Laboratories and instrument builders need to close the male Luer outlets of syringes, stopcocks and small analytical lines between uses. An open outlet leaks sample and lets dirt in. They need a throwaway Luer lock cap that goes on and off with two fingers and seals liquid or air. It is supplied unsterile.

Samples include water, ethanol, oils, light fuels and ketones; strong acids and bleach are excluded. Nothing touching the sample may shed or need glue. Outlets often sit side by side on manifolds, so room is short. Users count their plastic waste, so mass is limited too.

The outlet has a 6% cone (on diameter), 3.925 to 3.990 mm at its tip. Round it is a right-hand two-start collar, 8.0 mm at the root and 7.0 mm at the crests, with a 5 mm lead. The standard's limits for the cap's side are in the table; they apply on delivery and after weeks in room air.

| Item | Target or limit |
|---|---|
| Yearly volume | 500,000 |
| Cost, with tooling spread over five years | 0.05 euro each |
| Across, overall | 12 mm at most |
| Length, overall | 10.5 mm at most |
| Mass | 0.4 g at most |
| Pressure held | 3.3 bar |
| Pull borne when locked | 35 N |
| Closing torque | 120 N mm at most |
| Temperature | -23 to 66 °C |
| Socket, ISO 594-1 | Mouth 4.270 to 4.315 mm, 6% taper, at least 7.5 mm deep, entry radius 0.5 mm at most |
| Thread, ISO 594-2 | Major diameter 7.73 to 7.83 mm, base 1.2 mm wide at most, crest 0.3 mm at least |
| Body inside collar | 6.73 mm across at most, for 5.5 mm from the mouth |

# The design

### What the joint has to carry

Pressure is the small load. At 3.3 bar, over the full 4.28 mm mouth, the thrust is 0.33 MPa × 14.4 mm² = 4.75 N. The 35 N pull is about seven times that, so it sizes the thread. The closing torque sizes the grip. The hardest demand is dimensional: the mouth has a band of only 0.045 mm, and the cap must stay in it as the material takes up moisture.

### Sealing on the cone, with no ring

A soft ring or liner in the socket would forgive poor sizes. It would also add a second piece, an assembly step and a second material that has to bear fuels and ketones. At 0.05 euro a cap, I leave it out and let the 6% socket seal on the male cone.

The two cones have the same taper, so they meet along their whole overlap behind the entry radius. Every 0.1 mm of further draw adds 0.006 mm of interference. The thread draws 5 mm a turn, so the last 30° gives 0.42 mm and stretches the bore by about 0.025 mm, or 0.6%. With a damp nylon modulus of about 1,200 MPa, that stretch is about 7 MPa of hoop stress. Across a wall of about 0.9 mm, or 1.2 mm inside the thread's band, it presses on the cone with an estimated 2 to 3 MPa, well above the 0.33 MPa it must hold back, before creep and heat lower it by an amount still to be worked out.

### Nylon, and its growth in damp air

Polypropylene is cheaper, but common grades turn brittle near 0 °C and light fuels swell them. Polycarbonate cracks in ketones. Unfilled PA6 isn't attacked by the listed samples, though water and ethanol swell it, and is springy enough for the stretch. Leaving out filler keeps the sealing face smooth and leaves no fibres to shed; a rinse test has to confirm that nothing else does. One piece needs no glue.

The price is moisture. PA6 grows about 0.7% in room air, so I set the sizes low in their limits:

- The mouth is 4.28 mm dry and 4.31 mm conditioned.
- The thread is 7.75 mm dry and 7.80 mm conditioned.
- The thread's base is 1.15 mm dry and 1.16 mm conditioned.

### Depth of the socket

A dry cap meets the largest male tip (4.28 − 3.990) / 0.06 = 4.8 mm in, and the smallest 5.9 mm in. Conditioned, the smallest goes 6.4 mm in, and about 0.4 mm further when tightened. The socket is 7.8 mm deep, which leaves about 1 mm ahead of the tip, so the cones always wedge before the tip bottoms. With a 0.25 mm round at the floor, the taper still reaches just over 7.5 mm in from the mouth face.

The entry radius is 0.45 mm, which grows to 0.453 mm; a dry 0.5 mm would pass its limit by about 0.004 mm in room air. It opens the mouth to about 5.15 mm at its face and catches a 3.99 mm tip that is 0.58 mm off centre.

### A short thread on a thin barrel

The thread sits on a band 6.6 mm across and 2.5 mm long at the mouth. Behind it the barrel drops to 5.85 mm. Carrying 6.6 mm all the way to the head would also clear the collar, but it would add about 0.03 g and stiffen the wall that has to stretch. The barrel's thinnest wall, just behind the band, is 0.86 mm.

Two ridges stand half a turn apart with 30° flanks and crests 0.49 mm wide. Each is a plain helix that spans about 90° at its root and 72° at its crest. A band only as long as the thread's base is wide would save about 0.01 g, but the ridges would have to fade out on it, and their crests would keep the 0.3 mm limit only within about 13° of their fullest point. At 7.0 mm across, where the collar's crests reach, the two ridges have about 9.3 mm² of section, so 35 N shears them at about 3.8 MPa, which is low for nylon, but the preload from closing has yet to be added.

### A grip for two fingers in 12 mm

At 120 N mm a smooth disc 12 mm across needs 10 N of friction at each finger, or a pinch of about 33 N at a friction of 0.3. That is too much for routine work. Wings limited to 12 mm gain only a tenth in lever over what I choose, and they offer just one pair of places to hold.

I choose a 9.9 mm disc with six ribs, 10.9 mm over the ribs. Each of two opposite ribs takes 120 / 10.9 = 11 N, on its flank as well as by friction. The ribs slant by 10° of turn over the head.

The head is 2.4 mm thick and starts 6.5 mm from the mouth, 1 mm beyond the room that the collar needs. Using up the 10.5 mm length would allow a head of about 3.6 mm, but that adds about 0.12 g and breaks the mass limit.

### Moulding it without undercuts

Turning from 11 mm bar would cut about two thirds of the nylon to chips. At 20 s each it would take some 2,800 machine hours a year, before the ribs are milled. Injection moulding in eight cavities needs 62,500 shots and no later machining.

- **Socket.** One polished core pin forms it. The taper gives 1.72° of draft a side, and no seam crosses the seal.
- **Outside.** Two opposed slides form the ribs, barrel and thread. They meet on a plane through two opposite ribs, and each ridge faces one slide. A helix has one flank undercut beyond about 67° from the pull direction, so the ridges stop at 45°, on end faces with 3° of draft.
- **Ribs.** With six ribs and 45° flanks, the ribs beside the pull direction keep about 10° of draft or more in spite of the slant. With eight, one flank would lie along the pull and the slant would undercut it. The crests are wide enough for the seam to stay on them across the slant.
- **Back of the head.** It has 1° of draft for the slides.
- **Gate.** A gate on the rim would scar the grip, and melt flowing round the pin would leave a weld line in the stretched wall. I gate in the middle of the closed face, on a boss 4.9 mm across and 0.35 mm high. The boss brings the floor to 1.45 mm, so the melt has a thicker path to the head and barrel. The gate tears off as the mould opens.
- **Ejection.** The slides open first. A sleeve then pushes on the flat ring at the mouth, 5.15 to 6.6 mm across, and strips the cap off the pin without marking the seal.

### From mould to outlet

Nothing is bought in but resin, and there is nothing to assemble. Caps are moulded, conditioned in room air, gauged, leak tested by sample, counted and bagged. The user sets the cap on the cone, pushes until the threads touch, and turns clockwise until the torque rises sharply.

### Check against the brief

| Target | Verdict |
|---|---|
| 500,000 a year | Met by the process: 62,500 shots from eight cavities, about 260 h at 15 s |
| 0.05 euro | Not costed; served by one piece, no liner, no trimming and a short head. Five years' 2.5 million caps allow 125,000 euro, against which resin, moulding and tool must be quoted |
| 12 mm across | Met, 10.9 mm over the ribs |
| 10.5 mm long | Met, 9.25 mm with the boss |
| 0.4 g | Met in PA6, 0.34 g (just under 0.30 cm³ at 1.14 g/cm³). In PBT, at 1.31 g/cm³, it is about 0.39 g |
| 3.3 bar | To be tested; contact pressure is estimated at 2 to 3 MPa. Likely to be missed after days in water, as shown under long soaking |
| 35 N pull | To be tested; shear in the ridges is about 3.8 MPa without preload |
| 120 N mm | To be tested; about 100 N mm expected |
| -23 to 66 °C | Open. On a steel outlet closed at 20 °C, nylon loosens by about 0.3% at 66 °C, half its stretch. PBT would lose all of its own, so its wall must be resized to stretch further. Then to be tested for leaks at both ends |
| Socket sizes | Mouth, taper and depth met at nominal, dry and conditioned; moulded spread to be gauged. Entry radius met, 0.45 mm dry and 0.453 mm conditioned |
| Thread sizes | Major diameter, base and crest met at nominal, dry and conditioned; the crest is 0.49 mm wide to both ends of each ridge. The dry major diameter must lie between 7.730 and 7.775 mm, which moulded caps have yet to show |
| Body inside collar | Met, 6.6 mm dry and 6.65 mm conditioned |

These weak spots stay open, and the soaking needs a cure:

- **Narrow moulding window.** To pass in both states, the dry mouth must lie between 4.270 and 4.285 mm. That is tight for nylon and needs close process control. PBT hardly grows in room air and would free most of the band; a trial of all eight cavities must show that they hold it.
- **Long soaking.** Nylon grows about 2% after days in water. The mouth then leaves its limits at about 4.37 mm, and the smallest tip stops only about 0.2 mm short of the floor. A cap on a warm water line may need retightening: it grows 2 − 0.7 = 1.3% beyond its room-air size, which outruns the 0.6% stretch that seals it. The cap must change to unfilled PBT, which grows far less in both water and ethanol, where PA12 would still swell in ethanol. But at about 2,500 MPa PBT is twice as stiff as damp nylon, so the same torque stretches the bore only about 0.3%. Its growth has to be tested against the resized wall's stretch in water at 66 °C, ethanol and ketones, and its price counted in the 0.05 euro.
- **Steep thread.** Its lead angle of about 12° barely locks by itself, so friction on the cone has to hold the setting. Whether it does after creep must be worked out.
- **Misuse.** Too much torque can split the barrel or strip the ridges. The resized wall and the ridges must be proved above 120 N mm. A tilted start catches only one ridge and has to be backed off.

The model that follows still has PA6. Release waits for PBT to keep its seal in the soaking tests, and for the other open points.

design.py (build123d, millimetres) builds the pieces and their assembly, and ends with product, the parts list, where each made piece names the folder of its shop programs. Its other words: order: each copy with the way it comes from, and how far; stands: false if it is held, hung or bolted down; yearly: how many are made in a year; spec: the ratings, loads, sizes and flows of such a product.

FILE: design.py
from math import radians, tan

from build123d import *


# The cap's axis is Z: the closed face lies at z = 0, the mouth at z = LENGTH.
# Sizes are dry, as moulded. Nylon grows 0.7% in room air, so the Luer sizes lie low in their limits and meet them dry and conditioned.
LENGTH = 8.9

# Grip head
HEAD_D = 9.9
HEAD_H = 2.4
HEAD_EDGE_R = 0.25
HEAD_DRAFT = 1  # on the back of the head
RIBS = 6
RIB_D = 10.9
RIB_FOOT_W = 2.7  # across the foot of a rib, just under the head's rim
RIB_FOOT_D = 9.5
RIB_FLANK = 45
RIB_R = 0.4
RIB_TWIST = -10  # degrees over the head, left-handed

# Boss on the closed face: it thickens the socket's floor and takes the gate
BOSS_D = 4.9
BOSS_H = 0.35
BOSS_TAPER = 40
BOSS_R = 0.3

# Barrel and thread: ISO 594-2 female Luer lock, right-handed
BARREL_D = 5.85
BARREL_ROOT_R = 0.4
BAND_D = 6.6  # 6.73 at most
BAND_H = 2.5  # carries the ridges to their ends
THREAD_W = 1.15  # the thread's base, 1.2 at most
THREAD_D = 7.75  # 7.73 to 7.83
THREAD_FLANK = 30
LEAD = 5.0
STARTS = 2
RIDGE_ARC = 180  # degrees of helix from +X, swept overlong and cut at both ends
RIDGE_W = 4.9  # between the planes of a ridge's ends, at the axis: it stops short of the undercut near the seam
RIDGE_DRAFT = 3  # on a ridge's ends
RIDGE_TRIM = 0.4  # the helix is swept oversize and trimmed to the major diameter

# Socket: ISO 594-1 female Luer, 6% taper on the diameter
MOUTH_D = 4.28  # 4.270 to 4.315
TAPER = 0.06
SOCKET_DEPTH = 7.8  # 7.5 of taper and the floor's round: the smallest male cone seals short of it
ENTRY_R = 0.45  # lead-in, 0.5 at most
FLOOR_R = 0.25

RIB_PITCH = 360 / RIBS
BAND_Z = LENGTH - BAND_H
FLOOR_Z = LENGTH - SOCKET_DEPTH


def head():
    """The grip: a disc with slanted ribs, rounded at both faces."""
    with BuildSketch() as outline:
        with PolarLocations(RIB_FOOT_D / 2, RIBS):
            Triangle(a=RIB_FOOT_W, B=RIB_FLANK, C=RIB_FLANK, align=(Align.CENTER, Align.MIN), rotation=-90)
        Circle(HEAD_D / 2)
        Circle(RIB_D / 2, mode=Mode.INTERSECT)
        fillet(outline.vertices(), RIB_R)
    with BuildPart() as grip:
        loft([Pos(Z=HEAD_H * t) * Rot(Z=RIB_TWIST * (t - 0.5)) * outline.face() for t in (0, 0.5, 1)])
        with BuildSketch(Plane.XZ):  # draft on the back
            Polygon((0, HEAD_H), (RIB_D, HEAD_H - RIB_D * tan(radians(HEAD_DRAFT))), (0, LENGTH), align=None)
        revolve(axis=Axis.Z, mode=Mode.SUBTRACT)
        front, *_, back = grip.faces().sort_by(Axis.Z)
        fillet(front.outer_wire().edges() + back.outer_wire().edges(), HEAD_EDGE_R)
    return grip.part


def thread_section(inner_d, outer_d):
    """Corners (radius, z) of the thread's trapezoid between two diameters, midway along the band."""
    mid = LENGTH - BAND_H / 2
    inner, outer = (THREAD_W / 2 - (d - BAND_D) / 2 * tan(radians(THREAD_FLANK)) for d in (inner_d, outer_d))
    return [(inner_d / 2, mid - inner), (outer_d / 2, mid - outer), (outer_d / 2, mid + outer), (inner_d / 2, mid + inner)]


def ridge():
    """One start of the thread: a plain helix facing the slide on +Y, its ends cut to suit the pull."""
    rise = LEAD * RIDGE_ARC / 360
    with BuildPart() as thread:
        with BuildLine():
            Helix(LEAD, rise, BAND_D / 2)
        with BuildSketch(Plane.XZ), Locations((0, -rise / 2)):
            Polygon(*thread_section(BARREL_D, THREAD_D + RIDGE_TRIM), align=None)
        sweep(is_frenet=True)
        with BuildSketch():
            Trapezoid(RIDGE_W, THREAD_D, 90 - RIDGE_DRAFT, align=(Align.CENTER, Align.MIN))
        extrude(amount=LENGTH, mode=Mode.INTERSECT)
        with BuildSketch(Plane.XZ):
            Polygon((BAND_D / 2, BAND_Z), (THREAD_D / 2, BAND_Z), (THREAD_D / 2, LENGTH), (BAND_D / 2, LENGTH), align=None)
        revolve(axis=Axis.Z, mode=Mode.INTERSECT)
    return thread.part


def rim(part, d):
    """The lowest round edge of diameter d about the axis."""
    return part.edges().filter_by(GeomType.CIRCLE).filter_by(lambda e: abs(2 * e.radius - d) < 0.001).sort_by(Axis.Z)[0]


def make_cap():
    """The whole cap, one nylon moulding."""
    grip, start = head(), ridge()
    floor_d = MOUTH_D - TAPER * SOCKET_DEPTH
    with BuildPart() as cap:
        add(grip)

        # Boss, blended into the closed face
        with BuildSketch():
            Circle(BOSS_D / 2)
        extrude(amount=-BOSS_H, taper=BOSS_TAPER)
        fillet([rim(cap, BOSS_D), cap.edges().sort_by(Axis.Z)[0]], BOSS_R)

        # Barrel
        with BuildSketch():
            Circle(BARREL_D / 2)
        extrude(amount=BAND_Z)
        fillet(rim(cap, BARREL_D), BARREL_ROOT_R)

        # Thread band
        with BuildSketch(Plane.XY.offset(BAND_Z)):
            Circle(BAND_D / 2)
        extrude(amount=BAND_H)

        # Blind socket, whose wall is the seal
        with BuildSketch(Plane.XZ):
            Polygon((0, FLOOR_Z), (floor_d / 2, FLOOR_Z), (MOUTH_D / 2, LENGTH), (0, LENGTH), align=None)
        revolve(axis=Axis.Z, mode=Mode.SUBTRACT)
        fillet(rim(cap, floor_d), FLOOR_R)
        fillet(rim(cap, MOUTH_D), ENTRY_R)

        # Lock thread
        with PolarLocations(0, STARTS):
            add(start)
    return cap.part


if __name__ == "__main__":
    assembly = Compound(children=[
        Location((0, 0, RIB_D / 2)) * Rot(Y=90) * Rot(Z=2 * RIB_PITCH) * make_cap(),  # Cap-1
    ])

# The fingers pinch two opposite ribs. Lock acts are in degrees and N mm, the others in mm and N.
PINCH = {"grip": "Cap-1", "at": [HEAD_H / 2, 0, RIB_D]}
MALE_TIP_D = 3.96  # a mean ISO 594-1 male cone
WEDGING = 0.3
TOUCH = round((MOUTH_D - MALE_TIP_D) / TAPER, 1)
SEATED = round(TOUCH + WEDGING, 1)

product = {
    "name": "Female Luer lock cap",
    "yearly": 500000,
    "pieces": {"Cap": {"folder": "cap", "material": "PA6", "finish": "white plastic"}},
    "order": [{"put": ["Cap-1"]}],
    "stands": False,
    "spec": {
        "size": [LENGTH + BOSS_H, None, RIB_D],
        "grams": 0.34,
        "mates": [["Cap-1", "luer female lock"], ["Cap-1", "luer female"]],
        "wetted": ["Cap-1"],
        "meets": ["water", "ethanol"],
        "range_c": [-23, 66],
        "bar": 3.3,
        "loads": [{"in": "Cap-1", "bar": 3.3}],
        "acts": [
            {"act": "lift", "mate": "bench", "from": 0, "to": 30, **PINCH, "by": ["weight"],
             "curve": [[0, 0.003], [30, 0.003]], "source": "worked"},
            {"act": "luer lock on", "mate": "luer male lock", "from": 0, "to": 180, **PINCH,
             "by": ["thread in the collar", "taper wedging on the male cone"],
             "curve": [[0, 2], [150, 4], [165, 50], [180, 100]], "source": "usual Luer test torque; travel worked"},
            {"act": "luer lock off", "mate": "luer male lock", "from": 180, "to": 0, **PINCH,
             "by": ["taper friction on the male cone", "thread in the collar"],
             "curve": [[180, 70], [175, 55], [150, 4], [0, 2]], "source": "worked"},
            {"act": "luer slip on", "mate": "luer male", "from": 0, "to": SEATED, **PINCH,
             "by": ["taper wedging on the male cone"],
             "curve": [[0, 0], [TOUCH, 0.5], [SEATED, 27]], "source": "usual Luer test force; travel worked"},
            {"act": "luer slip off", "mate": "luer male", "from": SEATED, "to": 0, **PINCH,
             "by": ["taper friction on the male cone"],
             "curve": [[SEATED, 20], [TOUCH, 0.5], [0, 0]], "source": "worked"},
        ],
    },
}
